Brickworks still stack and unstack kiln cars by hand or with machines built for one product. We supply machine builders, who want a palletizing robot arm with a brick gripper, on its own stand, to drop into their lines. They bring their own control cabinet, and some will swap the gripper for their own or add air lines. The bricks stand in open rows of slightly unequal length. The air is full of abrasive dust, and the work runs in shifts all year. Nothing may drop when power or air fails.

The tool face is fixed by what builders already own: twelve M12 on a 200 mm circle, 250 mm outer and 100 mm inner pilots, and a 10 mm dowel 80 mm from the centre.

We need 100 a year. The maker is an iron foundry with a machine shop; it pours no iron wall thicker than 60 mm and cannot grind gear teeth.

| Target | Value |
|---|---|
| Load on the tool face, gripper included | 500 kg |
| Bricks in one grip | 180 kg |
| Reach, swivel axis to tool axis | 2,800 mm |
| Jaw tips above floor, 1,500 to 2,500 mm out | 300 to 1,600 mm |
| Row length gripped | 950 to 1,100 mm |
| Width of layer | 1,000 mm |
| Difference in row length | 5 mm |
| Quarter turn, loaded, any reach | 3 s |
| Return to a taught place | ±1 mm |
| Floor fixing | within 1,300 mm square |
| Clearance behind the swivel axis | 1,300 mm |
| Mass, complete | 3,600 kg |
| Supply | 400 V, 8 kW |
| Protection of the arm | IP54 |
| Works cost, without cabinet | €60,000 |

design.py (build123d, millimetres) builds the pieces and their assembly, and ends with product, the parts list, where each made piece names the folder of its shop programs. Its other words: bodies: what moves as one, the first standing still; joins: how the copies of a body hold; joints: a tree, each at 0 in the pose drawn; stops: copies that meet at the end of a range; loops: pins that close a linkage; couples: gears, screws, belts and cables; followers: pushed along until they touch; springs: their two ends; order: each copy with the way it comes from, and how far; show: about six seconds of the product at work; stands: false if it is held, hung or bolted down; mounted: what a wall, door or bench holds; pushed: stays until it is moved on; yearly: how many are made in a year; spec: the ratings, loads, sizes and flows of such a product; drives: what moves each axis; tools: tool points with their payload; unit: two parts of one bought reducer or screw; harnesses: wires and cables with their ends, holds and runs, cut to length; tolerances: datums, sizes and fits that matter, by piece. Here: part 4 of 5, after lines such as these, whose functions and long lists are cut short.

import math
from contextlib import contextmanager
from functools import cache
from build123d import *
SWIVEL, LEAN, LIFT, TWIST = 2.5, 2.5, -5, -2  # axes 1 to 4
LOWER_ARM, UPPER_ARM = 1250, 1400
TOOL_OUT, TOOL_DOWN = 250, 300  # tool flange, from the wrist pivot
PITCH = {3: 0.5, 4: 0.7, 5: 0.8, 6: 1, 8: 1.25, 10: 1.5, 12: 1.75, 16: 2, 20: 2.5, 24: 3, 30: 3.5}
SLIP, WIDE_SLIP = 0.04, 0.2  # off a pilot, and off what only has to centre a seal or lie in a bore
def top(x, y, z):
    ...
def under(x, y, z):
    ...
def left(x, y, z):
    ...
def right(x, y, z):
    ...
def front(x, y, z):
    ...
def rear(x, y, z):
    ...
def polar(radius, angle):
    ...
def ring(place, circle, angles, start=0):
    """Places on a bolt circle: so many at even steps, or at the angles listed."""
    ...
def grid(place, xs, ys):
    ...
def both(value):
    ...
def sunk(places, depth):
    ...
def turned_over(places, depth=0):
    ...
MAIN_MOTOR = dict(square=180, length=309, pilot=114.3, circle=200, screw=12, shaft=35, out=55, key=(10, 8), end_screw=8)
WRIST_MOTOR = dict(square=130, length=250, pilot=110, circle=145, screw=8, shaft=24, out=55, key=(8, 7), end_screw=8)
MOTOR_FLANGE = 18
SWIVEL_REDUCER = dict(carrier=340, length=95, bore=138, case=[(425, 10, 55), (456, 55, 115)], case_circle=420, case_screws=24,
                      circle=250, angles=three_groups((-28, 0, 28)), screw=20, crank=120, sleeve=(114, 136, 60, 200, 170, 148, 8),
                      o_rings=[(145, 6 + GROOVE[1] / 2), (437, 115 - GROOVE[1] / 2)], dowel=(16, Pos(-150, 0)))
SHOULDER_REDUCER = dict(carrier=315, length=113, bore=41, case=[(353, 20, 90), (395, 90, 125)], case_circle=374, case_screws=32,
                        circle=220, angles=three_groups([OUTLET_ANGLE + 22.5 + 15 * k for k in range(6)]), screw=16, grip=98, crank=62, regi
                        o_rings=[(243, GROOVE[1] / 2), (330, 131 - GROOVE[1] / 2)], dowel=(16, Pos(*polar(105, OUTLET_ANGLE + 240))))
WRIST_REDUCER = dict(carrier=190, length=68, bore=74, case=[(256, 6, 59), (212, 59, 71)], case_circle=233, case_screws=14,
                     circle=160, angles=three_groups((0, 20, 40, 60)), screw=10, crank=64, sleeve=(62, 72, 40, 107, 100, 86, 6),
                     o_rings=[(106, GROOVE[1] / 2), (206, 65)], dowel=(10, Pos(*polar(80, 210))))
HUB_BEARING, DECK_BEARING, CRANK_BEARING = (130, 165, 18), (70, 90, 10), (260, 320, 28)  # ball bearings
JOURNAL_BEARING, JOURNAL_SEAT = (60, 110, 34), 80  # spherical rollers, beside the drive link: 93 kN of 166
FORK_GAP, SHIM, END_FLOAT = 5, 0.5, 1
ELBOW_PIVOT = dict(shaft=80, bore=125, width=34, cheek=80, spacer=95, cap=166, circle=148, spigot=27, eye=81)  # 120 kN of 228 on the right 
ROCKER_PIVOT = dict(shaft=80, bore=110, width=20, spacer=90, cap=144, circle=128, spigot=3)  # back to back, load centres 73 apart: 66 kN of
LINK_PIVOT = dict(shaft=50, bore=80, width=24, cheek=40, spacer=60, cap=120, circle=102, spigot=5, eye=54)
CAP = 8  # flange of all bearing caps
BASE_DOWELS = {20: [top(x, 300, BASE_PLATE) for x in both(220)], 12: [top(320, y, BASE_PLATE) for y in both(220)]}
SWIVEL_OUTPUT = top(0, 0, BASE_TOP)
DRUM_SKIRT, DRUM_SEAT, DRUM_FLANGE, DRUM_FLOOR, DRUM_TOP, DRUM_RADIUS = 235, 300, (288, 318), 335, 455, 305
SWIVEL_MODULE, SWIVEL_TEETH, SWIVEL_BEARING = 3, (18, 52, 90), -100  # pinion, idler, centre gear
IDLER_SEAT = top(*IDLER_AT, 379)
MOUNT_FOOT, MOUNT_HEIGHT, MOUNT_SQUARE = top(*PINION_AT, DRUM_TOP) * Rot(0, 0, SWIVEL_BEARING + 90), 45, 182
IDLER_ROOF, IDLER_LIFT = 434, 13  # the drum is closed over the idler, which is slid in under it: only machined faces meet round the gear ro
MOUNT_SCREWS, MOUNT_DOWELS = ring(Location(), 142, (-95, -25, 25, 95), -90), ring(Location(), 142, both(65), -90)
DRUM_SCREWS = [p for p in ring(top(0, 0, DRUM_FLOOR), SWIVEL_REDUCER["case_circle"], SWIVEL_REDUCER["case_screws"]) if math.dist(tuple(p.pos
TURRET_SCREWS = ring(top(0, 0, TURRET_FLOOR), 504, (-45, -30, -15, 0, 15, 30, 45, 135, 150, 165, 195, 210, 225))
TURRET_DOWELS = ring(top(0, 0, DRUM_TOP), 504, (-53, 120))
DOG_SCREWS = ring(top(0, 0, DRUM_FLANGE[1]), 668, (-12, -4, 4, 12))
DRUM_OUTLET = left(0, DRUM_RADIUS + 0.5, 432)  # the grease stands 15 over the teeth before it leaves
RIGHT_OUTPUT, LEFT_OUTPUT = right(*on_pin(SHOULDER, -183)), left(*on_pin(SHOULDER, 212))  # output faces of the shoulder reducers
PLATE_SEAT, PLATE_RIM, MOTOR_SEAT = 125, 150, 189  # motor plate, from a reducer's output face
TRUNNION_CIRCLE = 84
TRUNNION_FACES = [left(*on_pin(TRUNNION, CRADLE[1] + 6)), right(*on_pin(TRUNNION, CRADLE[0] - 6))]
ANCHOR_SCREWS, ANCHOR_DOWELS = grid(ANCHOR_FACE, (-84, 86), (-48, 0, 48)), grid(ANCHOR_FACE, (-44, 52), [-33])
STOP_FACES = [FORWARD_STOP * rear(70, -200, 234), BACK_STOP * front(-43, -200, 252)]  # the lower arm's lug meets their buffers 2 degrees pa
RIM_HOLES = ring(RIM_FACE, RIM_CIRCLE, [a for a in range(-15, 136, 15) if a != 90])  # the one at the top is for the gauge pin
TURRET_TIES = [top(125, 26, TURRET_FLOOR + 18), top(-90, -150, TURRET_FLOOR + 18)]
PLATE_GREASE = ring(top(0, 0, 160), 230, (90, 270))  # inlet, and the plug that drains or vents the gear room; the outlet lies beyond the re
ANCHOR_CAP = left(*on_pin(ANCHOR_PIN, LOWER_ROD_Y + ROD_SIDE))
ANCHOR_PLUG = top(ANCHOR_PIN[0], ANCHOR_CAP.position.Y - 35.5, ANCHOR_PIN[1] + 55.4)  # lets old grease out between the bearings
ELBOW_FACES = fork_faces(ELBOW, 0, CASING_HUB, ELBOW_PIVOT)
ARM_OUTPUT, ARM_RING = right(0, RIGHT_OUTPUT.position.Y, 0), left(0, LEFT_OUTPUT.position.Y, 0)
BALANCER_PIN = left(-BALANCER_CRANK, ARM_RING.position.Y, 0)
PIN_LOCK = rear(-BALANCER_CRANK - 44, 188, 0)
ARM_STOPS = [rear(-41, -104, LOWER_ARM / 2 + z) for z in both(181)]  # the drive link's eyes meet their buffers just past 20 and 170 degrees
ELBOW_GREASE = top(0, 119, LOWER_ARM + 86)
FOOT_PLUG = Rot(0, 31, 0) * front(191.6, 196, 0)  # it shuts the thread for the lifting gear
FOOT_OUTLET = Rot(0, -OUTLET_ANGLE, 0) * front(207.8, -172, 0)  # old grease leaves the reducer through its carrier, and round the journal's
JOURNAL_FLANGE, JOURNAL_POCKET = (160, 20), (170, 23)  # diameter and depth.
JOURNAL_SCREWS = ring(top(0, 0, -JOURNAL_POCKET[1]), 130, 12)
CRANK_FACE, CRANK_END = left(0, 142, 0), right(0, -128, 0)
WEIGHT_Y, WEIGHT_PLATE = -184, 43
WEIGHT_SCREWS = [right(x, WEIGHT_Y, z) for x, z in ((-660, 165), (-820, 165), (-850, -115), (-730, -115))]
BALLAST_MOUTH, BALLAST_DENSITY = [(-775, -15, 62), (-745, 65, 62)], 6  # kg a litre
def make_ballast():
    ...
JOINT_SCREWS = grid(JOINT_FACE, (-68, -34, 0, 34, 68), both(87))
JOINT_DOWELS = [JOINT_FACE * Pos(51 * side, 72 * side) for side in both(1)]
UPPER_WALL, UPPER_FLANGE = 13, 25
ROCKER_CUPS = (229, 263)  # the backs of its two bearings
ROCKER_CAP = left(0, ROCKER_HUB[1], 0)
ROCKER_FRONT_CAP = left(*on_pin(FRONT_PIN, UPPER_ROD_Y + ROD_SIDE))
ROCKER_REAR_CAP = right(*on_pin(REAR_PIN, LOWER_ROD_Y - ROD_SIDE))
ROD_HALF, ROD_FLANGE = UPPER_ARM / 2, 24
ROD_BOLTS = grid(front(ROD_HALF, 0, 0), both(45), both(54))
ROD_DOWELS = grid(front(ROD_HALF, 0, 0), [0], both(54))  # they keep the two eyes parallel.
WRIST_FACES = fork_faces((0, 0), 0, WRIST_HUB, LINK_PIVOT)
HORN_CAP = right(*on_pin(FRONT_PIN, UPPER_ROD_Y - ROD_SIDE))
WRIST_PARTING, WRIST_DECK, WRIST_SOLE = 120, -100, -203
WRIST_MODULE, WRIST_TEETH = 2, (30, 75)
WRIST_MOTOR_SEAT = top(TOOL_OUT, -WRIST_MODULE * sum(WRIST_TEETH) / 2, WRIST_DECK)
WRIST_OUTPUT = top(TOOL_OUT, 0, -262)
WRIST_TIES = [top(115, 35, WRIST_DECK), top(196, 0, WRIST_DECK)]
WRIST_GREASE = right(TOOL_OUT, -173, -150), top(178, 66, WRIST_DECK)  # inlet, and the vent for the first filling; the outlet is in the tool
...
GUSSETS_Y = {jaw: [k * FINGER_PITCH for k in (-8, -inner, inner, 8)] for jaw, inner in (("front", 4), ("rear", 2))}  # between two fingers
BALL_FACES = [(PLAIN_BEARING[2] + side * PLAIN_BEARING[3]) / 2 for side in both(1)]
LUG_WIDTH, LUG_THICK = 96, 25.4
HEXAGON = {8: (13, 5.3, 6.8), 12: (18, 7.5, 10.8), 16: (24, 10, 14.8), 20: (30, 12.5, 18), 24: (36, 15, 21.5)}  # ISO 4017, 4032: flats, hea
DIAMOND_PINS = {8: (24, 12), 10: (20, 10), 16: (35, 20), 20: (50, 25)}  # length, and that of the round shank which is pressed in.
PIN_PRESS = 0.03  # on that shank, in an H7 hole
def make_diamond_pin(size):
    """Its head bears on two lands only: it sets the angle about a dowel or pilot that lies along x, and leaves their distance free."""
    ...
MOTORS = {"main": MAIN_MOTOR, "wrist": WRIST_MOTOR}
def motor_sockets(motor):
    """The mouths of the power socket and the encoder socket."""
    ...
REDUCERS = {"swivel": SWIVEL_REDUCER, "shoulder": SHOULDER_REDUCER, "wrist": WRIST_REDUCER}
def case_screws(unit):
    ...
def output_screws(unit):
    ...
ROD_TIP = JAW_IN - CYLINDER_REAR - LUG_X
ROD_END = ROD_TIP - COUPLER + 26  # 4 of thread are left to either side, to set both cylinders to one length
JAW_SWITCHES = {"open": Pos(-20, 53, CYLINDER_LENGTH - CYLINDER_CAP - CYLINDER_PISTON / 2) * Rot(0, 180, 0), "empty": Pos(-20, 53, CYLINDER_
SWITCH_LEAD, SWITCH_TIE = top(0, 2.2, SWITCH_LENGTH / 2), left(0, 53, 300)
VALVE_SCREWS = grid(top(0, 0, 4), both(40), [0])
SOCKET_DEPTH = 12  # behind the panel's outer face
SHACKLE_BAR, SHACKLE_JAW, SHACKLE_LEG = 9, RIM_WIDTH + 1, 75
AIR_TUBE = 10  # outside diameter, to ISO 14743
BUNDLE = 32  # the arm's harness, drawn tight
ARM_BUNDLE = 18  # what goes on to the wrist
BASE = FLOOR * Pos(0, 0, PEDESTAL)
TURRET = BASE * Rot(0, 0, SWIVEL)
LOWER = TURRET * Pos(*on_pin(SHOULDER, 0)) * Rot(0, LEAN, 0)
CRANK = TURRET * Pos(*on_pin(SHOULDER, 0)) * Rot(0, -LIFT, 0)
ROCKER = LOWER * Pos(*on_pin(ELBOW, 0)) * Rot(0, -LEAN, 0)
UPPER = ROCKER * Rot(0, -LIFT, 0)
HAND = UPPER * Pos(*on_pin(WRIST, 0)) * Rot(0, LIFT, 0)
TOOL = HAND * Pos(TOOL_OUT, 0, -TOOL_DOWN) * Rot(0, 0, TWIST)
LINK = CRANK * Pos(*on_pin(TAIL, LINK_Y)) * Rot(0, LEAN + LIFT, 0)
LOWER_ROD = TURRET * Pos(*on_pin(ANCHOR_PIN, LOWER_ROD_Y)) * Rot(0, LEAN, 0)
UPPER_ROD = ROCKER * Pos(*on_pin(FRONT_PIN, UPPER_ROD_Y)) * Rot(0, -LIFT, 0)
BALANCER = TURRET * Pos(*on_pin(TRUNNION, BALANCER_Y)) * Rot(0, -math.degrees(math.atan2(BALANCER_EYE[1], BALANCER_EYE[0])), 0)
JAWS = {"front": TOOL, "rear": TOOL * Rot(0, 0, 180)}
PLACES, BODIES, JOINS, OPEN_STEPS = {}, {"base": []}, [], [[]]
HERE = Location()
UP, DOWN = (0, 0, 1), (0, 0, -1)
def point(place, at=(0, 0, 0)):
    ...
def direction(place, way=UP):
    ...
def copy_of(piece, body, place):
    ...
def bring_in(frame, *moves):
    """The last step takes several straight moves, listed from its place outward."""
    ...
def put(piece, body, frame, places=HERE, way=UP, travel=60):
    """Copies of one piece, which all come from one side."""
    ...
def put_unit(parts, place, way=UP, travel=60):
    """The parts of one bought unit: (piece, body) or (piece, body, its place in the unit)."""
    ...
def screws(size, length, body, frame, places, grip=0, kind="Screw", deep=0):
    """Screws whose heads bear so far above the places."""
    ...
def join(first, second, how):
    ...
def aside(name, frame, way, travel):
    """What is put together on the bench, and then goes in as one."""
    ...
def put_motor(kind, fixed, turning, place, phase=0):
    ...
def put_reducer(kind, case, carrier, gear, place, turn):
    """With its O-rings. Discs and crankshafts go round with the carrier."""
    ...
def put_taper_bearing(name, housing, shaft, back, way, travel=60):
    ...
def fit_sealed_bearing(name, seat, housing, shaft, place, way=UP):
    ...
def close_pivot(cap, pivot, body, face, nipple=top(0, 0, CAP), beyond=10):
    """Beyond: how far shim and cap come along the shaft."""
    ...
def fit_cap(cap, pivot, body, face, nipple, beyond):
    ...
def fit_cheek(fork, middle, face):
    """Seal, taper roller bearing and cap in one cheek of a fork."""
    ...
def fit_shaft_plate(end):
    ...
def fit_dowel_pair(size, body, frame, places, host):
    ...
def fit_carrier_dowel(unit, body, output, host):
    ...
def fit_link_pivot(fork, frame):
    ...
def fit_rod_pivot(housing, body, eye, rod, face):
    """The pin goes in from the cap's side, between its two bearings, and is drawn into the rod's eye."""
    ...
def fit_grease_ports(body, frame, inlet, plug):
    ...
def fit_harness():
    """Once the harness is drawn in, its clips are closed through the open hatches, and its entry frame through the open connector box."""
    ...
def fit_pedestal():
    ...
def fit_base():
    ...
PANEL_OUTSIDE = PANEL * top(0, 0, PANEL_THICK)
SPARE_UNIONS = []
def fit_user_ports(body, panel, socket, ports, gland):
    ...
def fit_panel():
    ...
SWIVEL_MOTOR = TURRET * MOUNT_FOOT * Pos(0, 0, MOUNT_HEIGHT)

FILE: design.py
def fit_turret():
    drum = put("Swivel drum", "turret", TURRET, travel=260)
    screws(12, 55, "turret", TURRET, DRUM_SCREWS, -5)
    screws(8, 8, "turret", TURRET, DRUM_OUTLET, kind="Set screw")
    put("Stop dog", "turret", TURRET, top(0, 0, DRUM_FLANGE[1]), (1, 0, 0))
    screws(12, 65, "turret", TURRET, DOG_SCREWS, DOG_THICK)
    put("Nylon-insert nut M12", "turret", TURRET, turned_over(DOG_SCREWS, DRUM_FLANGE[1] - DRUM_FLANGE[0]), travel=20)
    idler = TURRET * IDLER_SEAT
    with aside("idler", idler, UP, 100):
        wheel = put("Idler gear", "swivel idler", idler, top(0, 0, 5) * Rot(0, 0, SWIVEL_BEARING + 180 / SWIVEL_TEETH[1]))
        for z in (20, 5):
            fit_sealed_bearing("Idler bearing", wheel, "swivel idler", "turret", idler * top(0, 0, z), DOWN)
        put("Idler pin", "turret", idler, way=DOWN)
    bring_in(idler, (0, 0, IDLER_LIFT), (*polar(-70, SWIVEL_BEARING), 0), (0, 0, 120))
    put("Large washer M12", "turret", idler, top(0, 0, 35))
    screws(12, 70, "turret", idler, top(0, 0, 38))
    gear = TURRET * SWIVEL_OUTPUT * Pos(0, 0, SWIVEL_REDUCER["sleeve"][3])
    put("Swivel gear", "swivel input", gear, travel=120)
    screws(8, 40, "swivel input", gear, gear_screws(SWIVEL_REDUCER, 28))
    fit_dowel_pair(16, "turret", TURRET, TURRET_DOWELS, drum)
    fit_dowel_pair(8, "turret", TURRET * MOUNT_FOOT, MOUNT_DOWELS, drum)
    with aside("turret", TURRET, UP, 100):
        turret = put("Turret", "turret", TURRET)
        join(put("Seal 110x130", "turret", TURRET, top(0, 0, DRUM_TOP + 21), DOWN), turret, "press")
        fit_sealed_bearing("Hub bearing", turret, "turret", "swivel input", TURRET * top(0, 0, DRUM_TOP), DOWN)
    join(["Hub bearing inner-1"], ["Swivel gear-1"], "press")
    screws(20, 50, "turret", TURRET, TURRET_SCREWS, -3, deep=600)
    join(put("Cable bush", "base", BASE * SWIVEL_OUTPUT, top(0, 0, SLEEVE_MOUTH)), ["Swivel sleeve-1"], "press")
    put("Tie post", "turret", TURRET, TURRET_TIES, travel=10)
    put("Harness clip", "turret", TURRET * TURRET_TIES[0], top(0, 0, TIE_POST))
    screws(8, 16, "turret", TURRET * TURRET_TIES[0], top(0, 0, TIE_POST), 2)
    eye = TURRET * RIM_HOLES[0] * Pos(0, 0, 0.5) * Rot(0, 0, 13)
    put("Shackle", "turret", eye, way=(1, 0, 0))
    put("Shackle pin", "turret", eye)
    put("Motor mount", "turret", TURRET, MOUNT_FOOT)
    screws(10, 50, "turret", TURRET * MOUNT_FOOT, MOUNT_SCREWS, MOUNT_HEIGHT - 12)
    with aside("swivel motor", SWIVEL_MOTOR, UP, 130):
        put_motor("main", "turret", "swivel rotor", SWIVEL_MOTOR, 90)
        put("Swivel pinion", "swivel rotor", SWIVEL_MOTOR, Rot(0, 0, 90), DOWN)
        screws(8, 55, "swivel rotor", SWIVEL_MOTOR, under(0, 0, -95))
    fasten_motor(SWIVEL_MOTOR)


def fasten_motor(place):
    screws(12, 35, "turret", place, ring(HERE, MAIN_MOTOR["circle"], 4, 45), MOTOR_FLANGE, deep=MAIN_MOTOR["length"])
    put("Motor plug", "turret", place, motor_sockets(MAIN_MOTOR)[0], travel=20)


SHOULDER_OUTPUTS = {"lower arm": TURRET * RIGHT_OUTPUT, "crank": TURRET * LEFT_OUTPUT}
SHOULDER_MOTORS = {"lower arm": TURRET * RIGHT_OUTPUT * Pos(0, 0, MOTOR_SEAT), "crank": TURRET * LEFT_OUTPUT * Pos(0, 0, MOTOR_SEAT) * Rot(0, 0, 180)}


def fit_shoulder():
    with aside("lower arm", TURRET, (0.33, 0, 1), 540):
        arm = put("Lower arm", "lower arm", LOWER)
        with aside("crank", LOWER, (-1, 0, -0.6), 500):
            fit_sealed_bearing("Journal bearing", put("Crank", "crank", CRANK), "crank", "lower arm", CRANK * CRANK_END * Pos(0, 0, -JOURNAL_BEARING[2]))
        join(put("Crank journal", "lower arm", LOWER, ARM_OUTPUT, travel=140), arm + ["Journal bearing inner-1"], "press")
        screws(10, 25, "lower arm", LOWER * ARM_OUTPUT, JOURNAL_SCREWS, JOURNAL_FLANGE[1] - 9, deep=70)
        fit_carrier_dowel(SHOULDER_REDUCER, "lower arm", LOWER * ARM_OUTPUT, arm)
        fit_carrier_dowel(SHOULDER_REDUCER, "crank", CRANK * CRANK_FACE, ["Crank-1"])
        spacer = put("Crank spacer", "crank", CRANK, ARM_RING, travel=90)
        screws(12, 12, "crank", CRANK * ARM_RING, SPACER_OUTLET, kind="Set screw")  # the outlets' plugs are taken out while grease is pumped in
        screws(12, 12, "lower arm", LOWER, FOOT_OUTLET, kind="Set screw")
        fit_carrier_dowel(SHOULDER_REDUCER, "crank", CRANK * ARM_RING, spacer)
        put("Stop buffer", "lower arm", LOWER, ARM_STOPS, travel=15)
        screws(6, 16, "lower arm", LOWER, FOOT_PLUG, kind="Button screw")
        fit_sealed_bearing("Crank bearing", arm, "lower arm", "crank", LOWER * ARM_RING * Pos(0, 0, -CRANK_BEARING[2] - END_FLOAT))
        join(["Crank bearing inner-1"], spacer, "press")
        with aside("counterweight", CRANK, (0, -1, 0), 60):
            put("Counterweight", "crank", CRANK)
            OPEN_STEPS[-1].append({"put": [copy_of("Ballast", "crank", CRANK)], "in_place": "poured"})
        screws(20, 55, "crank", CRANK, turned_over(WEIGHT_SCREWS, WEIGHT_PLATE), -21)
    put("Balancer pin", "lower arm", LOWER, BALANCER_PIN, DOWN, 80)
    screws(10, 30, "lower arm", LOWER, PIN_LOCK, -1, "Set screw")
    for face in STOP_FACES:
        put("Stop buffer", "turret", TURRET, face, travel=15)
    for (body, output), length in zip(SHOULDER_OUTPUTS.items(), (130, 200)):
        with aside(body + " reducer", output, UP, 160):
            put_reducer("shoulder", "turret", body, None, output, turn=-LEAN if body == "lower arm" else -LIFT)
        screws(16, length, body, PLACES["Shoulder reducer carrier"][-1], ring(HERE, SHOULDER_REDUCER["circle"], SHOULDER_REDUCER["angles"]), SHOULDER_REDUCER["grip"])
        cover = put("Motor plate", "turret", output, travel=80)  # the left one has its nipple below and its flush plug above, where the lower rod passes
        screws(12, 65, "turret", output, case_screws(SHOULDER_REDUCER), PLATE_RIM - PLATE_SEAT - 12)
        join(put("Seal 60x80", "turret", output, top(0, 0, MOTOR_SEAT - 26)), cover, "press")
        fit_grease_ports("turret", output, *PLATE_GREASE)
        with aside(body + " motor", output, UP, 110):
            put_motor("main", "turret", body + " rotor", SHOULDER_MOTORS[body], 180 * (body == "crank"))
            put("Shoulder reducer input", body + " rotor", output, way=DOWN)
            screws(8, 50, body + " rotor", output, under(0, 0, 100))
        fasten_motor(SHOULDER_MOTORS[body])


def fit_balancer():
    axis, eye = BALANCER * front(0, 0, 0), BALANCER * left(BALANCER_SPAN, 0, 0)
    with aside("balancer", TURRET, (-0.1, 0, 1), 400):
        drum = put("Balancer drum", "balancer", BALANCER)
        for boss in BALANCER_BOSSES:
            join(put("Trunnion bush", "balancer", BALANCER, boss * Pos(0, 0, -22)), drum, "press")
        for depth, way in ((ROD_GUIDE, DOWN), (ROD_WIPER[2] + ROD_BUSH[2], UP)):
            join(put("Rod bush", "balancer", axis, top(0, 0, BALANCER_FRONT - depth), way), drum, "press")
        join(put("Rod wiper", "balancer", axis, under(0, 0, BALANCER_FRONT), DOWN), drum, "press")
        for piece in ("Outer spring", "Middle spring", "Inner spring"):
            put(piece, "balancer", axis, top(0, 0, PISTON_FACE), DOWN, 500)
        with aside("piston", axis, DOWN, 560):
            put("Balancer piston", "balancer rod", axis, top(0, 0, PISTON_FACE))
            put("Balancer rod", "balancer rod", axis, top(0, 0, PISTON_FACE + PISTON_HUB))
            screws(20, 50, "balancer rod", axis, under(0, 0, PISTON_FACE + PISTON_HUB), PISTON)
        put("Lock nut M30", "balancer rod", axis, top(0, 0, PISTON_FACE + PISTON_HUB + BALANCER_ROD_LENGTH))
        put_unit([("Rod end", "balancer rod"), ("Rod end ball", "lower arm")], eye, (1, 0, 0), 70)
        put("Balancer cover", "balancer", BALANCER, rear(BALANCER_REAR, 0, 0))
        screws(6, 25, "balancer", BALANCER, BALANCER_SCREWS, BALANCER_COVER)
        lid = BALANCER * rear(BALANCER_REAR - BALANCER_COVER, 0, 0)
        put("Balancer lid", "balancer", lid)
        screws(6, 18, "balancer", lid, LID_SCREWS, BALANCER_LID)
    for k, face in enumerate(TRUNNION_FACES):
        with aside(f"trunnion {k + 1}", TURRET * face, UP, 72):
            put("Trunnion pin", "turret", TURRET, face)
            screws(6, 8, "turret", TURRET * face, under(0, 0, -71), kind="Set screw")
        screws(8, 20, "turret", TURRET, ring(face, TRUNNION_CIRCLE, 4, 45), 4)
        put("Grease nipple", "turret", TURRET, face * Pos(0, 0, 1), travel=20)


def fit_elbow_bearing(face):
    put("Elbow collar", "upper arm", LOWER * face, top(0, 0, -ELBOW_PIVOT["cheek"] - FORK_GAP), travel=190)
    put_unit([("Elbow bearing outer", "lower arm"), ("Elbow bearing inner", "upper arm")], LOWER * face * under(0, 0, -ELBOW_PIVOT["spigot"]), DOWN, 180)


def fit_upper_arm():
    with aside("upper arm", ROCKER, UP, 250):
        casing = put("Elbow casing", "upper arm", UPPER)
        fit_dowel_pair(10, "upper arm", UPPER, JOINT_DOWELS, casing)
        put("Upper arm", "upper arm", UPPER, way=(1, 0, 0))
        screws(12, 40, "upper arm", UPPER, JOINT_SCREWS, UPPER_FLANGE)
    for face in ELBOW_FACES:
        join(put("Seal 95x125", "lower arm", LOWER * face, top(0, 0, 1 - ELBOW_PIVOT["cheek"]), travel=90), ["Lower arm-1"], "press")
    with aside("elbow shaft", UPPER, (0, -1, 0), 480):
        join(put("Elbow shaft", "upper arm", UPPER, left(0, 0, 0)), casing, "press")
        fit_elbow_bearing(ELBOW_FACES[1])
        fit_shaft_plate(right(0, ELBOW_STACK[0], 0))
    fit_elbow_bearing(ELBOW_FACES[0])
    close_pivot("Elbow cap", ELBOW_PIVOT, "lower arm", LOWER * ELBOW_FACES[1])
    put("Rocker sleeve", "upper arm", UPPER, left(0, -ELBOW_STACK[0], 0), travel=140)
    close_pivot("Elbow ring", ELBOW_PIVOT, "lower arm", LOWER * ELBOW_FACES[0], ELBOW_FACES[0].inverse() * ELBOW_GREASE, 110)
    join(put("Seal 90x110", "lower arm", LOWER * ELBOW_FACES[0], top(0, 0, CAP - 11), travel=110), ["Elbow ring-1"], "press")
    put("Drive link", "drive link", LINK, way=(-1, 0, 0), travel=200)
    fit_link_pivot("crank", CRANK)
    fit_link_pivot("upper arm", UPPER)


WRIST_MOTOR_PLACE = HAND * WRIST_MOTOR_SEAT * Rot(0, 0, 90)


def fit_wrist():
    with aside("wrist", HAND, (1, 0, 0), 200):
        housing = put("Wrist housing", "wrist", HAND)
        join(put("Seal 60x80", "wrist", HAND, top(TOOL_OUT, 0, WRIST_DECK - 10), travel=20), housing, "press")
        fit_sealed_bearing("Deck bearing", housing, "wrist", "wrist input", HAND * top(TOOL_OUT, 0, WRIST_DECK - 26), DOWN)
        fit_grease_ports("wrist", HAND, *WRIST_GREASE)
        put("Tie post", "wrist", HAND, WRIST_TIES, travel=10)
        put("Wrist cover", "wrist", HAND, WRIST_HATCH)
        screws(6, 16, "wrist", HAND * WRIST_HATCH, WRIST_COVER_SCREWS, WRIST_COVER[2], "Button screw")
        panel, output = HAND * WRIST_PANEL, HAND * WRIST_OUTPUT
        put("Panel standoff", "wrist", panel, sunk(WRIST_PANEL_SCREWS, WRIST_STANDOFF), travel=300)
        with aside("wrist panel", panel, UP, 250):
            put("Wrist panel", "wrist", panel)
            fit_user_ports("wrist", panel, WRIST_SOCKET, WRIST_PORTS, WRIST_GLAND)
        screws(6, 16, "wrist", panel, WRIST_PANEL_SCREWS, PANEL_THICK, "Button screw", 220)
        with aside("wrist reducer", output, DOWN, 100):
            put_reducer("wrist", "wrist", "flange", "wrist input", output, turn=TWIST)
            gear = output * Pos(0, 0, WRIST_REDUCER["sleeve"][3])
            join(put("Wrist gear", "wrist input", gear), ["Deck bearing inner-1"], "press")
            screws(6, 25, "wrist input", gear, gear_screws(WRIST_REDUCER, 17))
        screws(8, 50, "wrist", output, case_screws(WRIST_REDUCER), -18)
        with aside("wrist motor", WRIST_MOTOR_PLACE, UP, 80):
            phase = 90 + (180 + 90 * WRIST_TEETH[1]) / WRIST_TEETH[0] * -1
            put_motor("wrist", "wrist", "wrist rotor", WRIST_MOTOR_PLACE, phase - 90)
            put("Wrist pinion", "wrist rotor", WRIST_MOTOR_PLACE, Rot(0, 0, phase - 90), DOWN)
            put("Pinion washer", "wrist rotor", WRIST_MOTOR_PLACE, under(0, 0, WRIST_PINION_TEETH[0]))
            screws(8, 20, "wrist rotor", WRIST_MOTOR_PLACE, under(0, 0, WRIST_PINION_TEETH[0]), 3)
        screws(8, 30, "wrist", WRIST_MOTOR_PLACE, ring(HERE, WRIST_MOTOR["circle"], 4, 45), MOTOR_FLANGE)
        put("Motor plug", "wrist", WRIST_MOTOR_PLACE, motor_sockets(WRIST_MOTOR)[0], travel=20)
        with aside("tool flange", TOOL, DOWN, 60):
            flange = put("Tool flange", "flange", TOOL)
            fit_carrier_dowel(WRIST_REDUCER, "flange", TOOL * top(0, 0, FLANGE_THICK), flange)
            screws(10, 10, "flange", TOOL, FLANGE_OUTLET, kind="Set screw")
        screws(10, 30, "flange", TOOL, FLANGE_SCREWS, -23)
        put("Wrist sleeve", "flange", TOOL, way=DOWN, travel=210)
        screws(5, 14, "flange", TOOL, SLEEVE_SCREWS, 6)
        join(put("Dowel 10x20", "flange", TOOL, sunk([TOOL_DOWEL], 10)), flange, "press")
    for face in WRIST_FACES:
        join(put("Wrist stub", "upper arm", HAND * face, top(0, 0, -LINK_PIVOT["cheek"] - FORK_GAP), travel=110), ["Upper arm-1"], "press")
        fit_cheek("wrist", "upper arm", HAND * face)


def fit_levelling():
    inner, outer = ROCKER * right(0, ROCKER_CUPS[0], 0), ROCKER * left(0, ROCKER_CUPS[1], 0)
    with aside("rocker", outer, UP, 100):
        rocker = put("Rocker", "rocker", ROCKER)
        join(put_taper_bearing("Rocker bearing", "rocker", "upper arm", inner, UP)[:1], rocker, "press")
        join(put("Seal 90x110", "rocker", inner, top(0, 0, ROCKER_PIVOT["width"] + 1)), rocker, "press")
    put("Rocker spacer", "upper arm", inner, under(0, 0, 0))
    put("Shim 90", "upper arm", outer, top(0, 0, -SHIM))
    join(put_taper_bearing("Rocker bearing", "rocker", "upper arm", outer, UP)[:1], rocker, "press")
    fit_shaft_plate(left(0, ELBOW_STACK[1], 0))
    fit_cap("Rocker cap", ROCKER_PIVOT, "rocker", ROCKER * ROCKER_CAP, top(0, 0, ROCKER_CAP_HEIGHT), 20)
    join(put("Dowel 16x35", "turret", TURRET, sunk(ANCHOR_DOWELS, 20)), ["Turret-1"], "press")
    put("Rod anchor", "turret", TURRET, way=(0, 1, 0))
    screws(12, 35, "turret", TURRET, ANCHOR_SCREWS, 17)
    screws(6, 16, "turret", TURRET, ANCHOR_PLUG, kind="Button screw")
    put("Lower rod", "lower rod", LOWER_ROD, way=(-1, 0, 0), travel=120)
    fit_rod_pivot("Rod anchor-1", "turret", "Lower rod-1", "lower rod", TURRET * ANCHOR_CAP)
    fit_rod_pivot("Rocker-1", "rocker", "Lower rod-1", "lower rod", ROCKER * ROCKER_REAR_CAP)
    with aside("upper rod", UPPER_ROD, UP, 150):
        fit_dowel_pair(10, "upper rod", UPPER_ROD, ROD_DOWELS, put("Upper rod half", "upper rod", UPPER_ROD))
        put("Upper rod half", "upper rod", UPPER_ROD, Location((UPPER_ARM, 0, 0), (0, 180, 0)), (-1, 0, 0))
        screws(12, 65, "upper rod", UPPER_ROD, ROD_BOLTS, ROD_FLANGE)
        put("Nylon-insert nut M12", "upper rod", UPPER_ROD, turned_over(ROD_BOLTS, ROD_FLANGE), travel=20)
    fit_rod_pivot("Rocker-1", "rocker", "Upper rod half-1", "upper rod", ROCKER * ROCKER_FRONT_CAP)
    fit_rod_pivot("Wrist housing-1", "wrist", "Upper rod half-2", "upper rod", HAND * HORN_CAP)

def fit_jaw(jaw):
    frame, body, name = JAWS[jaw], jaw + " jaw", jaw.capitalize()
    inside, outside = frame * rear(JAW_IN, 0, 0), frame * front(JAW_OUT, 0, 0)
    with aside(body, frame, (1, 0, 0), 820):
        wall = put(name + " jaw plate", body, frame, front(JAW_IN, 0, 0))
        deck = put(name + " carriage", body, frame, top(0, 0, CARRIAGE_TOP - CARRIAGE), (-1, 0, 0))
        join(wall, deck, "weld")  # MAG fillets, here and on the frame
        join(put("Jaw gusset", body, frame, [right(JAW_IN, y + SHEET / 2, CARRIAGE_TOP - CARRIAGE) for y in GUSSETS_Y[jaw]], (-1, 0, 0)), wall + deck, "weld")
        if jaw == "front":
            for side in both(1):
                join(put("Jaw cheek", body, frame, right(JAW_IN, side * (JAW_HALF - 6) + SHEET / 2, CARRIAGE_TOP), (0, 0, -side)), wall, "weld")
            flanks = [right(JAW_IN, y + side + SHEET / 2, CARRIAGE_TOP) for y in both(CYLINDER_Y) for side in both(63)]
            join(put("Cylinder gusset", body, frame, flanks, (0, 1, 0)), wall + deck, "weld")
            screws(8, 25, body, outside, JAW_TABS, 0, "Button screw")
            put("Nylon-insert nut M8", body, inside, JAW_TABS, travel=20)
            put("Valve", body, VALVE)
            screws(6, 12, body, VALVE, VALVE_SCREWS)
        else:
            for side in both(1):
                lug = put("Rod lug", body, frame, front(-LUG_X, side * CYLINDER_Y, 0), (0, 1, 0))
                join(lug, deck, "weld")
                join(put("Lug rib", body, frame, right(JAW_IN, side * (CYLINDER_Y - (LUG_WIDTH + SHEET) / 2) + SHEET / 2, CARRIAGE_TOP), (0, 1, 0)), wall + deck + lug, "weld")
        ears = [Pos(y, EAR_Z[jaw]) for y in both(EAR_Y)]
        put("Lifting ear", body, outside, ears)
        screws(8, 18, body, outside, [ear * s for ear in ears for s in EAR_SCREWS], SHEET)
        for k, y in enumerate(both(BAR_Y[jaw])):
            foot, socket = top(BLOCK_X, y, CARRIAGE_TOP), front(BLOCK_X + BLOCK_SOCKET, y, BAR_Z)
            with aside(f"{jaw} bar {k + 1}", frame, UP, 60):
                put("Bar block", body, frame, foot)
                put("Guide bar", body, frame, socket, DOWN, 80)
                screws(12, 35, body, frame, socket, BLOCK[0] - BLOCK_SOCKET)
            screws(10, 35, body, frame * foot, BLOCK_SCREWS, CARRIAGE)
        put("Finger", body, outside, [Pos(y, 0) for y in FINGERS_Y])
        screws(8, 50, body, inside, grid(HERE, FINGERS_Y, FINGER_BOLTS), 0, "Button screw")
        for piece, z in (("Finger spring", 0), ("Flange nut M8", FINGER_SPRING)):
            put(piece, body, outside, grid(top(0, 0, FINGER_SHEET + z), FINGERS_Y, FINGER_BOLTS), travel=40)
        put("Grip pad", body, inside, [Pos(y, 0, -SHEET) for y in FINGERS_Y])
        put(f"Distance sleeve {PAD_SLEEVE}", body, inside, grid(top(0, 0, -SHEET), FINGERS_Y, PAD_BOLTS), travel=15)
        screws(8, 25, body, inside, grid(HERE, FINGERS_Y, PAD_BOLTS), PAD_SLEEVE - SHEET, "Button screw")
        put("Nylon-insert nut M8", body, outside, grid(top(0, 0, FINGER_SHEET), FINGERS_Y, PAD_BOLTS), travel=30)


CYLINDERS = [TOOL * rear(JAW_IN - CYLINDER_REAR, y, CYLINDER_Z) for y in both(CYLINDER_Y)]
VALVE = TOOL * rear(JAW_IN, *VALVE_AT)
LEVER_PLACE = TOOL * top(0, 0, CARRIAGE_TOP - CARRIAGE) * Rot(0, 0, math.degrees(math.atan2(LEVER_TIP[1], LEVER_TIP[0])))


def fit_centring_pin(body, host, face):
    join(put("Centring pin", body, face, travel=35), host, "press")
    put("Large washer M8", body, face, under(0, 0, -CARRIAGE), travel=10)
    screws(8, 16, body, face, under(0, 0, -CARRIAGE), 2, "Button screw")


def fit_linkage():
    """Gives the ball at the free end of each link."""
    slant, free = math.degrees(math.atan2(-LEVER_TIP[1], LINK_PIN_X - LEVER_TIP[0])), {}
    with aside("linkage", TOOL, DOWN, 100):
        lever = put("Centring lever", "lever", LEVER_PLACE)
        fit_sealed_bearing("Lever bearing", lever, "lever", "flange", LEVER_PLACE * Pos(0, 0, -LEVER_PROUD))
        for jaw, frame in JAWS.items():
            body, face, balls = jaw + " link", frame * Pos(*LEVER_TIP) * Rot(0, 0, slant) * LINK_SIDES[jaw], []
            with aside(body, face, UP, 20):
                link = put("Centring link", body, face, top(0, 0, (EYE_BALL - LINK_BAR) / 2))
                for x, carrier in ((0, "lever"), (LINK_LENGTH, jaw + " jaw")):
                    outer, ball = put_unit([("Eye bearing outer", body, Pos(0, 0, (EYE_BALL - EYE_BEARING[2]) / 2)), ("Eye bearing inner", carrier)], face * Pos(x, 0))
                    join([outer], link, "press")
                    balls.append(ball)
            fit_centring_pin("lever", lever + balls[:1], face)
            free[jaw] = balls[1]
    join(["Lever bearing inner-1"], ["Lever post-1"], "press")
    put("Post washer", "flange", LEVER_PLACE, under(0, 0, -LEVER_PROUD))
    screws(12, 25, "flange", LEVER_PLACE, under(0, 0, -LEVER_PROUD), 5)
    return free


def fit_cylinder(name, place):
    """The barrel goes with the front jaw and the rod with the rear one."""
    body, wall = "front jaw", place * Pos(0, 0, -CYLINDER_REAR)
    with aside(name, place, UP, 40):
        barrel = put_unit([("Cylinder barrel", body), ("Cylinder rod", "rear jaw")], place)[:1]
        join(put("Tie mount", body, place, TIE_MOUNT), barrel, "glue")
        put("Rod nut", "rear jaw", place, top(0, 0, ROD_TIP - COUPLER - ROD_NUT))
        put("Rod coupler", "rear jaw", place, top(0, 0, ROD_TIP))
        put("Cylinder yoke", body, place, under(0, 0, 0))
        screws(10, 35, body, place, turned_over(CYLINDER_SCREWS), YOKE)
        with aside(name + " bearing", wall, DOWN, 40):
            put("Bearing seat", body, wall)
            put("Plain bearing", body, wall, way=DOWN)
            put("Yoke stud", body, wall)
        put("Wide washer M12", body, wall, under(0, 0, BALL_FACES[0]))
        screws(12, 50, body, wall, under(0, 0, BALL_FACES[0]), 4)
    screws(8, 25, body, wall, turned_over(SEAT_SCREWS), SHEET, "Button screw")


def fit_clamp():
    with aside("clamp", TOOL, DOWN, 60):
        spine = put("Spine plate", "flange", TOOL, top(0, 0, CROSS_TOP - CROSS_PLATE))
        cross = put("Cross plate", "flange", TOOL, [top(0, 0, CROSS_TOP - CROSS_PLATE) * Rot(0, 0, a) for a in (0, 180)])
        ties = put("Frame tie", "flange", TOOL, [left(x, 0, CROSS_TOP) for x in TIES_X])
        join(spine, cross, "weld")
        for side in both(1):
            beam = put("Side beam", "flange", TOOL, front(0, side * BEAM_Y, BEAM_Z), (side, 0, 0))
            join(beam, cross + ties + put("Hanger", "flange", TOOL, top(GREEN_X + HANGER[0] / 2, side * BEAM_Y, HANGER_Z), DOWN), "weld")
        put("Clamp post", "flange", TOOL, [top(x, y, CROSS_TOP) for x, y in POSTS])
        screws(16, 45, "flange", TOOL, [under(x, y, CROSS_TOP) for x, y in POSTS], CROSS_PLATE)
        put("Linear bush", "flange", TOOL, BUSHES)
        screws(10, 35, "flange", TOOL, turned_over([b * s for b in BUSHES for s in BUSH_SCREWS]), CROSS_PLATE)
        put("Lever post", "flange", TOOL, top(0, 0, CARRIAGE_TOP), DOWN)
        screws(12, 40, "flange", TOOL * top(0, 0, CROSS_TOP), POST_SCREWS)
        put("Tie post", "flange", TOOL, [SPINE_TIE, CROSS_TIE], travel=10)
        balls = fit_linkage()
        for jaw, frame in JAWS.items():
            fit_jaw(jaw)
            fit_centring_pin(jaw + " jaw", [jaw.capitalize() + " carriage-1", balls[jaw]], frame * Pos(LINK_PIN_X, 0) * LINK_SIDES[jaw])
            for k, place in enumerate(CYLINDERS * (jaw == "front")):
                fit_cylinder(f"cylinder {k + 1}", place)
        for place in CYLINDERS:
            screws(20, 50, "rear jaw", place, top(0, 0, ROD_TIP), LUG_THICK, "Bolt")
        join(put("Cylinder switch", "front jaw", CYLINDERS[0], list(JAW_SWITCHES.values()), (0, 1, 0), 20), ["Cylinder barrel-1"], "clamp")
        join(put("Tie mount", "front jaw", CYLINDERS[0], SWITCH_TIE), ["Cylinder barrel-1"], "glue")
        put("Regulator", "flange", TOOL, REGULATOR_FOOT)
        screws(6, 16, "flange", TOOL * REGULATOR_FOOT, REGULATOR_SCREWS, 4, "Button screw", 140)
        with aside("centre beam", TOOL, DOWN, 100):
            put("Centre beam", "flange", TOOL)
            put("Apron", "flange", TOOL, top(0, 0, GREEN_Z[0] - APRON), DOWN)
            row = [under(x, y, GREEN_Z[0]) for x, y in APRON_BOLTS]
            put("Washer M8", "flange", TOOL, sunk(row, -APRON), travel=15)
            screws(8, 25, "flange", TOOL, row, APRON + WASHER, "Button screw")
            put("Nylon-insert nut M8", "flange", TOOL, [top(x, y, GREEN_Z[0] + GREEN_SHEET) for x, y in APRON_BOLTS], travel=15)
        bolts = [front(GREEN_X, y, HANGER_BOLT) for y in both(BEAM_Y)]
        put("Hanger sleeve", "flange", TOOL, sunk(bolts, -BEAM_WALL), (0, -1, 0))
        screws(12, 100, "flange", TOOL, bolts, HANGER[0], "Bolt")
        put("Nylon-insert nut M12", "flange", TOOL, turned_over(bolts, GREEN_SHEET), travel=25)
        put("Adapter plate", "flange", TOOL, top(0, 0, -ADAPTER))
        screws(16, 40, "flange", TOOL, [top(x, y, 0) for x, y in POSTS], 0, "Bolt")
    screws(12, 30, "flange", TOOL, TOOL_SCREWS, ADAPTER)


def fit_all():
    for stage in (fit_pedestal, fit_base, fit_turret, fit_balancer, fit_shoulder, fit_upper_arm, fit_wrist, fit_levelling, fit_clamp, fit_harness, fit_panel):
        stage()
    for union, body, place in SPARE_UNIONS:
        join(put("Air plug", body, place, top(0, 0, 14)), union, "press")
        if body == "wrist":
            bring_in(HAND, (0, -40, 0), (0, 0, 500))


fit_all()

# ================================================================ the product
BLUE, WHITE, DARK, GREEN = "#0a6fc2 paint", "#d5d8da paint", "#34373f paint", "#0f8f7c paint"
# The grades are GJS-500-7, GJL-250, A356-T6, 42CrMo4 as tempered bar, and 51CrV4 for the springs.
DUCTILE, GREY_IRON, CAST_ALLOY, ALLOY = "ductile iron", "cast iron", "aluminium A356", "aluminium 6061-T6"
MILD, S355, C45, TOUGH = "mild steel S235", "structural steel S355", "steel C45", "alloy steel 42CrMo4"
MADE = [
    (DUCTILE, BLUE, ["Base", "Connector box", "Swivel drum", "Turret", "Rod anchor", "Lower arm", "Crank", "Drive link", "Elbow casing", "Upper arm", "Rocker", "Lower rod",
                     "Upper rod half", "Balancer drum"]),
    (GREY_IRON, BLUE, ["Motor plate", "Counterweight"]),
    (CAST_ALLOY, BLUE, ["Wrist housing"]),
    (ALLOY, BLUE, ["Motor mount"]),
    (ALLOY, "#a5182b paint", ["Bar block"]),
    (C45, BLUE, ["Link cap", "Rod cap", "Elbow cap", "Elbow ring", "Rocker cap", "End washer", "Trunnion pin"]),
    (C45, "blackened steel", ["Tool flange", "Crank spacer", "Crank journal", "Link spacer", "Elbow collar", "Rod collar", "Rocker sleeve", "Rocker spacer", "Idler pin", "Balancer piston"]),
    (C45, "zinc steel", ["Clamp post", "Lever post", "Hanger sleeve", "Bearing seat", "Yoke stud"]),
    (TOUGH, "blackened steel", ["Elbow shaft", "Wrist stub", "Link shaft", "Rod pin", "Balancer pin", "Centring pin"]),
    (TOUGH, "steel", ["Swivel pinion", "Idler gear", "Swivel gear", "Wrist pinion", "Wrist gear"]),
    ("hardened shaft steel", "chrome", ["Balancer rod"]),
    ("spring steel", "black paint", ["Outer spring", "Middle spring", "Inner spring"]),
    (MILD, "blackened steel", ["Swivel sleeve", "Wrist sleeve"]),
    (S355, BLUE, ["Stop dog", "Stop pawl"]),
    (S355, "blackened steel", ["Shaft plate"]),
    (MILD, BLUE, ["Hatch cover", "Connector panel", "Blanking plate", "Wrist panel", "Wrist cover", "Balancer cover", "Balancer lid"]),
    (MILD, WHITE, ["Floor plate", "Pedestal wall", "Top plate"]),
    (S355, DARK, ["Side beam", "Frame tie", "Cross plate", "Spine plate", "Front jaw plate", "Rear jaw plate", "Front carriage", "Rear carriage", "Jaw gusset", "Jaw cheek",
                  "Cylinder gusset", "Lifting ear", "Rod lug", "Lug rib", "Centring lever", "Centring link"]),
    (MILD, GREEN, ["Hanger", "Centre beam"]),
    (S355, "zinc steel", ["Adapter plate", "Finger", "Cylinder yoke"]),
    ("acetal (POM)", "black plastic", ["Cable bush"]),
    ("rubber NR", "#3a342e rubber", ["Grip pad"]),
    ("plywood", "#2a1215 paint", ["Apron"]),
    ("FR4", "green plastic", ["Battery board"]),
]
PIECES = {name: {"folder": name.lower().replace(" ", "_"), "material": material, "finish": finish} for material, finish, names in MADE for name in names}
STANDARDS = {"Screw": "ISO4762", "Button screw": "ISO7380", "Set screw": "ISO4026", "Bolt": "ISO4017", "Nylon-insert nut": "ISO7040", "Washer": "ISO7089",
             "Dowel": "ISO2338", "O-ring": "ORING"}
for piece in PLACES:
    kind, _, size = piece.rpartition(" ")
    if kind in STANDARDS:
        PIECES[piece] = {"bought": f"{STANDARDS[kind]} {size}"}
for piece in ("Screw M12x65", "Screw M6x18", "Screw M12x25"):  # painted over with the robot
    PIECES[piece]["finish"] = BLUE
for piece in ("Button screw M8x25", "Button screw M8x50"):
    PIECES[piece]["finish"] = "zinc steel"


def threads(places, size, depth, male=False, pitch=None):
    return [{"male": male, "d": size, "pitch": pitch or PITCH[size], "from": point(p), "to": point(p, (0, 0, -depth))} for p in places]


def buy(piece, name, finish, grams, tapped=None, material="steel"):
    PIECES[piece] = {"bought": name, "material": material, "finish": finish, "grams": grams} | ({"threads": tapped} if tapped else {})


for kind, name, grams in (("main", "AC servo motor 7.5 kW 400 V, 48 N m, 119 at peak, 3000 rpm, with 24 V brake of 72 N m, shaft seal and absolute encoder", (9000, 15000, 3200, 300, 7500)),
                          ("wrist", "AC servo motor 1.8 kW 400 V, 11.5 N m, 28.7 at peak, 3000 rpm, with 24 V brake, shaft seal and absolute encoder", (3400, 4000, 1400, 300, 2100))):
    for part, finish, mass in zip(("case", "stator", "brake", "encoder", "rotor"), ("black paint", "copper", "steel", "black plastic", "steel"), grams):
        buy(f"{kind.capitalize()} motor {part}", name, finish, mass, threads([under(0, 0, -MOTORS[kind]["out"])], 8, 22) if part == "rotor" else None)
RATIOS = {"swivel": 42, "shoulder": 203.52, "wrist": 36.75}
for kind, name, grams in (("swivel", "hollow cycloidal reducer size 400, 42:1, 3920 N m, 9800 at peak, with seal and main bearings for 34000 N m", (43000, 30000, 4500, 6500, 1300)),
                          ("shoulder", "cycloidal reducer size 700, 203.52:1, 7000 N m, 17500 at peak, with main bearings and seal", (33000, 46000, 1100, 9000, 620)),
                          ("wrist", "hollow cycloidal reducer size 100, 36.75:1, 980 N m, 2450 at peak, with main bearings and seal", (9300, 8300, 900, 1600, 280))):
    unit = REDUCERS[kind]
    tapped = {} if kind == "shoulder" else {"carrier": threads(output_screws(unit), unit["screw"], 1.8 * unit["screw"]),
                                            "input": threads(gear_screws(unit, unit["sleeve"][3]), unit["sleeve"][6], 14),
                                            "case": threads(case_screws(unit), 12, 28) * (kind == "swivel")}
    for part, mass in zip(("case", "carrier", "input", "disc", "crankshaft"), grams):
        buy(f"{kind.capitalize()} reducer {part}", name, BLUE if part == "case" else "steel", mass, tapped.get(part))
for piece, name, grams in (("Rocker bearing", "32916, 80 x 110 x 20", 550), ("Link bearing", "33010, 50 x 80 x 24", 450), ("Rod bearing", "33008, 40 x 68 x 22", 330)):
    buy(piece + " cup", "taper roller bearing " + name, "ground steel", grams / 3, material="bearing steel 100Cr6")
    buy(piece + " cone", "taper roller bearing " + name, "ground steel", 2 * grams / 3, material="bearing steel 100Cr6")
for piece, name, grams in (("Crank bearing", "ball bearing 61852 C4, 260 x 320 x 28", 4800), ("Journal bearing", "spherical roller bearing BS2-2212 C4, 60 x 110 x 34", 1320),
                           ("Hub bearing", "ball bearing 61826, 130 x 165 x 18", 930), ("Deck bearing", "ball bearing 61814, 70 x 90 x 10", 150),
                           ("Lever bearing", "ball bearing 6208, 40 x 80 x 18", 370), ("Eye bearing", "PTFE-lined spherical plain bearing GE17-UK-2RS, 17 x 30 x 14", 38)):
    buy(piece + " outer", "sealed " + name, "ground steel", 2 * grams / 3, material="bearing steel 100Cr6")
    buy(piece + " inner", "sealed " + name, "ground steel", grams / 3, material="bearing steel 100Cr6")
for part, grams in (("outer", 450), ("inner", 980)):
    buy("Elbow bearing " + part, "full-complement cylindrical roller bearing NCF 3016, 80 x 125 x 34", "ground steel", grams, material="bearing steel 100Cr6")
PIECES["Idler bearing outer"], PIECES["Idler bearing inner"] = {"bought": "BEARING 6205"}, {"bought": "BEARING 6205"}
for shaft, outside, width in ((52, 62, 8), (60, 80, 8), (90, 110, 10), (95, 125, 12), (110, 130, 12)):
    buy(f"Seal {shaft}x{outside}", f"rotary shaft seal {shaft} x {outside} x {width}, type A, NBR", "black rubber", outside // 2, material="rubber NBR")
for size, (length, _) in DIAMOND_PINS.items():
    buy(f"Diamond pin {size}x{length}", f"diamond dowel pin, hardened and ground, shank {size + PIN_PRESS:g}, head {size - SLIP:g}, {length} long", "ground steel", round(7.85 * make_diamond_pin(size).volume / 1000))
buy("Bolt M24x140", "hexagon jack screw M24 x 140", "blackened steel", 630, threads([HERE], 24, 140, True))
buy("Nut M24", "hexagon nut M24, 21.5 high", "blackened steel", 112, threads([top(0, 0, HEXAGON[24][2])], 24, HEXAGON[24][2]))
buy("Large washer M12", "large washer ISO 7093 M12, 13 x 37 x 3", "zinc steel", 22)
buy("Pinion washer", "shaft end washer 8.4 x 34 x 3", "zinc steel", 20)
buy("Post washer", "shaft end washer 13.5 x 50 x 5", "zinc steel", 70)
buy("Large washer M8", "large washer ISO 7093 M8, 8.4 x 24 x 2", "zinc steel", 6)
buy("Trunnion bush", "cast bronze bush 40 x 50 x 22, with grease groove", "bronze", 135, material="bronze")
buy("Rod bush", "sintered bronze bush 44.5 x 50.8 x 38.1", "bronze", 120, material="sintered bronze")
buy("Rod wiper", "press-in rod wiper seal 44.45 x 54 x 6.35, NBR", "black rubber", 10, material="rubber NBR")
buy("Finger spring", "die spring ISO 10243, 20 x 10, free length 25, 293 N/mm", "zinc steel", 26, material="spring steel")
buy("Flange nut M8", "nylon-insert hexagon flange nut M8, DIN 6926", "zinc steel", 8, threads([top(0, 0, 9.2)], 8, 9.2))
buy("Floor anchor", "concrete screw anchor M20, drawn down to the floor", "zinc steel", 125)  # 160 more are in the concrete.
buy("Lock nut M30", "thin lock nut M30x2, 41 across flats, 8 high", "zinc steel", 48, threads([top(0, 0, 8)], 30, 8, pitch=2))
buy("Grease nipple", "cone-head lubricator M6, 7 across flats, 10.5 high", "zinc steel", 3, threads([HERE], 6, 5.5, True))
buy("Large grease nipple", "cone-head lubricator M10x1, 11 across flats, 10.5 high", "zinc steel", 7, threads([HERE], 10, 5.5, True, 1))
buy("Tie post", "hexagon standoff M8 x 100, male and female", "zinc steel", 110, threads([HERE], 8, 12, True) + threads([top(0, 0, TIE_POST)], 8, 16))
buy("Harness clip", f"rubber-lined P-clip DIN 3016, {BUNDLE} x 25", "zinc steel", 45)
buy("Arm clip", f"rubber-lined P-clip DIN 3016, {ARM_BUNDLE} x 15", "zinc steel", 16)
buy("Entry frame", "split cable entry frame size 24, with slit multi-hole grommets and gasket, IP65", "black plastic", 150, material="nylon PA66")
buy("Air plug", "blanking plug for a push-in union", "black plastic", 2, material="nylon PA66")
buy("Shackle", "wide D shackle with screw pin M12", "zinc steel", 150, threads([top(0, 0, -SHACKLE_JAW)], 12, SHACKLE_BAR))
buy("Shackle pin", "screw pin M12 of the shackle", "zinc steel", 65, threads([top(0, 0, -SHACKLE_JAW)], 12, SHACKLE_BAR, True))
buy("Tie mount", "self-adhesive tie base 28 x 28", "black plastic", 2, material="nylon PA66")
buy("Board standoff", "hexagon standoff M3 x 10, male and female", "brass", 2, threads([HERE], 3, 6, True) + threads([top(0, 0, BOARD_STANDOFF)], 3, 6), "brass")
buy("Panel standoff", "hexagon standoff M6 x 70, male and female", "zinc steel", 46, threads([HERE], 6, 10, True) + threads([top(0, 0, WRIST_STANDOFF)], 6, 12))
buy("Toothed washer", "toothed lock washer 6.4 x 11 x 0.7", "zinc steel", 0.4)
buy("Earth stud", "earth terminal post M6, male and female", "brass", 8, threads([HERE], 6, 7, True) + threads([top(0, 0, EARTH_POST)], 6, 12), "brass")
buy("Shoulder screw 12x20", "shoulder screw 12 x 20, M10, ISO 7379, 12.9", "blackened steel", 44, threads([HERE], 10, 16, True))
for size in (68, 80, 90, 125):
    buy(f"Shim {size}", f"laminated shim {size - 10} x {size - WIDE_SLIP} x {SHIM}, in leaves of 0.05", "steel", size // 16)
buy(f"Distance sleeve {PAD_SLEEVE}", f"steel distance sleeve 8.2 x 10 x {PAD_SLEEVE}", "zinc steel", 1)
buy("Plain bearing", "spherical plain bearing GE40, 40 x 62 x 28", "ground steel", 320, material="bearing steel 100Cr6")
buy("Wide washer M12", "wide washer DIN 440 M12, 13.5 x 44 x 4", "zinc steel", 43)
buy("Stop buffer", "polyurethane stop buffer 50 x 15 with M8 stud", "black rubber", 70, threads([HERE], 8, 12, True))
buy("Ballast", "ballast of graded steel shot in epoxy casting resin", BLUE, round(BALLAST_DENSITY * make_ballast().volume / 1000, -3), material="steel-filled epoxy resin")
buy("Motor plug", "angled servo power plug M40, 6 pins, 600 V 70 A", "black paint", 350, threads([top(0, 0, 0)], 40, 14, pitch=1.5), "zinc")
for kind, motor in MOTORS.items():
    PIECES[kind.capitalize() + " motor case"]["threads"] = threads(motor_sockets(motor)[:1], 40, 14, True, 1.5)
buy("Rod end", "spherical rod end, bore 30, male M30x2, 138 kN", "zinc steel", 900, threads([rear(-110, 0, 0)], 30, 65, True, 2))
buy("Rod end ball", "spherical rod end, bore 30, male M30x2, 138 kN", "ground steel", 110)
buy("Linear bush", "housed linear bush 40, block 102 x 90 x 78, with self-aligning plain liner, 20 kN", "aluminium", 1400, threads(turned_over(BUSH_SCREWS), 10, 25), "aluminium")
buy("Guide bar", f"linear shaft {BAR_D} h6 x {BAR_LENGTH}, induction-hardened and hard-chromed, one end tapped M12", "chrome", 7650, threads([HERE], 12, 24), "hardened shaft steel")
CYLINDER = "ISO 15552 air cylinder 100 x 400 with extended rod, magnetic piston, 4712 N at 6 bar"
buy("Cylinder barrel", CYLINDER, "aluminium", 6500, threads(turned_over(CYLINDER_SCREWS), 10, 18), "aluminium")
buy("Cylinder rod", CYLINDER, "chrome", 3300, threads([top(0, 0, ROD_END)], 20, ROD_THREAD, True, 1.5))
buy("Rod nut", "thin lock nut M20x1.5, 30 across flats, 10 high", "zinc steel", 36, threads([top(0, 0, ROD_NUT)], 20, ROD_NUT, pitch=1.5))
buy("Cylinder switch", "clip-in magnetic cylinder sensor, PNP, 24 V 100 mA, IP67, with lead and M8 plug", "black plastic", 3, material="nylon PA66")
buy("Rod coupler", "self-aligning rod coupler M20", "#1c2a55 paint", 1100, threads([under(0, 0, -COUPLER)], 20, 32, pitch=1.5) + threads([HERE], 20, 32))
buy("Valve", "pneumatic solenoid valve 5/2, G3/8, 24 V DC 4 W, two coils, with pilot check valves, pressure switch and two M8 sensor inputs", "#2b2d45 plastic", 1100, material="aluminium")
buy("Regulator", "air pressure regulator G3/8, 0.5 to 8 bar, on a foot", "light grey paint", 450, material="aluminium")
buy("Power socket", "heavy-duty bulkhead socket size 24, modular insert, 690 V 70 A", "grey paint", 420, material="aluminium")
buy("Encoder socket", "heavy-duty bulkhead socket size 10, 42 pins, 250 V 10 A", "grey paint", 220, material="aluminium")
buy("User socket", "round user socket M23, 12 pins, with cap", "nickel", 90, threads([HERE], 25, 14, True, 1.5), "brass")
buy("Air union", f"push-in bulkhead union M20x1.5 for air tube of {AIR_TUBE}", "nickel", 55, threads([HERE], 20, 14, True, 1.5), "brass")
buy("Fieldbus gland", "cable gland M20 for a fieldbus cable of 12, plugged", "nickel", 45, threads([HERE], 20, 14, True, 1.5), "brass")
for size in (20, 25):
    buy(f"Thin nut M{size}", f"hex lock nut M{size}x1.5", "nickel", 6, threads([top(0, 0, 3)], size, 3, pitch=1.5), "brass")


def hinge(name, on, moves, place, travel=None, axis=(0, 1, 0), **more):
    return {"name": name, "type": "hinge", "on": on, "moves": moves, "at": point(place), "axis": direction(place, axis)} | ({"range": travel} if travel else {}) | more


def slide(name, on, moves, place, travel, axis):
    return hinge(name, on, moves, place, travel, axis) | {"type": "slide"}


def pin(first, second, place, axis=(0, 1, 0)):
    return {"between": [first, second], "at": point(place), "axis": direction(place, axis)}


def drive(joint, motor, k, rated, peak, speed):
    return {"joint": joint, "by": [f"{motor} motor case-{k}", f"{motor} motor rotor-{k}"], "rated": rated, "peak": peak, "speed": speed, "brake": True}


def dowel_holes(places):
    """The holes for a dowel and its diamond pin are reamed in one setting."""
    return {"features": [{"at": point(place), "size": "H7", "position": 0.06} for place in sunk(places, 5)]}


DOWELLED = {"Top plate": TOP_DOWELS, "Base": BASE_DOWELS[20], "Swivel drum": TURRET_DOWELS, "Turret": turned_over(TURRET_DOWELS),
            "Elbow casing": JOINT_DOWELS, "Upper arm": turned_over(JOINT_DOWELS), "Upper rod half": ROD_DOWELS}
FLANGE_LOAD, CLAMP_MASS = 500, 280


# ================================================================ wiring and air
# The controller stands in a cabinet of its own, with the breaker and fuses, the servo amplifiers, the brake outputs and the stop circuit
# that cuts both when the gate of the robot's fence opens. Each motor has its own earth wire, and the panel an earth stud.
#   400 V, three phases for each axis, at the power socket: axes 1 to 3 take 26 A (65 A peak) on 10 mm2, axis 4 takes 8.4 A (21 A peak) on 1.5 mm2;
#     at full speed their windings give back 332, 322, 322 and 247 V
#   24 V, 1.2 A for each brake, at the power socket, on 0.5 mm2; the brakes close without power
#   5 V, 0.6 A and one data pair for each encoder, at the encoder socket, through the battery board; its 3.6 V cell, behind fuse and diode, keeps the count
#     the screens meet on the board, which its four posts earth to the panel, and go on by a pin of their own
#   24 V, 0.2 A for each valve coil, and the inputs of the pressure switch and the two cylinder switches, at the user socket
#   6 bar at air port A, through the arm to the clamp's regulator, valve and cylinders
AXES_WIRED = {"S": ("10 mm2", 26), "L": ("10 mm2", 26), "U": ("10 mm2", 26), "T": ("1.5 mm2", 8.4)}
MOTOR_PLACES = [SWIVEL_MOTOR, *SHOULDER_MOTORS.values(), WRIST_MOTOR_PLACE]
PANEL_BACK, BULKHEAD_BACK = under(0, 0, -SOCKET_DEPTH), under(0, 0, -14)
WRIST_OUTSIDE = HAND * WRIST_PANEL * Pos(0, 0, PANEL_THICK)
TIE_CLEAR = 8  # from the middle of a post to the bundle


def end(copy, by, place, **more):
    return {"on": copy, "by": by, "at": point(place), "out": direction(place), "row": direction(place, (1, 0, 0))} | more


def tie(copy, frame, at, along):
    return {"tie": copy, "at": point(frame, at), "along": direction(frame, along)}


def led(frame, *points):
    return [point(frame, at) for at in points]


def contacts(socket, columns, rows):
    back = PANEL_OUTSIDE * socket[0] * PANEL_BACK
    return back, {str(k + 1): point(place) for k, place in enumerate(grid(back, columns, rows))}


def hose(start, finish):
    return {"kind": "blue PU air hose", "d": AIR_TUBE, "from": start, "to": finish}


def motor_wires(k, axis):
    size, amps = AXES_WIRED[axis]
    kinds = [("U", size + " red", amps), ("V", size + " white", amps), ("W", size + " black", amps), ("PE", size + " green-yellow", 0),
             ("BRAKE+", "0.5 mm2 brown", 1.2), ("BRAKE-", "0.5 mm2 blue", 1.2)]
    return [[net if net == "PE" else f"{axis}_{net}", f"power.{6 * k + n + 1}", f"{axis}.{n + 1}", wire + " torsion-rated flex 600 V", load] for n, (net, wire, load) in enumerate(kinds)]


def encoder_cable(axis):
    cores = (("+5V", "red", 0.15), ("GND", "black", 0.15), ("VBAT", "orange", 0.01), ("GND", "grey", 0.01), (axis + "_D+", "blue", 0.01), (axis + "_D-", "white", 0.01),
             ("FG", "screen", 0))
    return {"kind": "6x0.25 screened twisted-pair robot cable", "d": 5.6, "from": axis + " board", "to": axis + " encoder",
            "cores": [[net, str(n + 1), str(n + 1), colour, amps] for n, (net, colour, amps) in enumerate(cores)]}


def user_cable(start, finish):
    cores = (("+24V", "brown", 0.05), ("CLOSE", "white", 0.2), ("0V", "blue", 0.25), ("OPEN", "black", 0.2),
             ("PRESSURE", "grey", 0.01), ("JAWS_OPEN", "pink", 0.01), ("JAWS_EMPTY", "violet", 0.01))
    return {"kind": "7x0.25 torsion-rated robot cable", "d": 5.6, "from": start, "to": finish, "cores": [[net, str(n + 1), str(n + 1), *rest] for n, (net, *rest) in enumerate(cores)]}
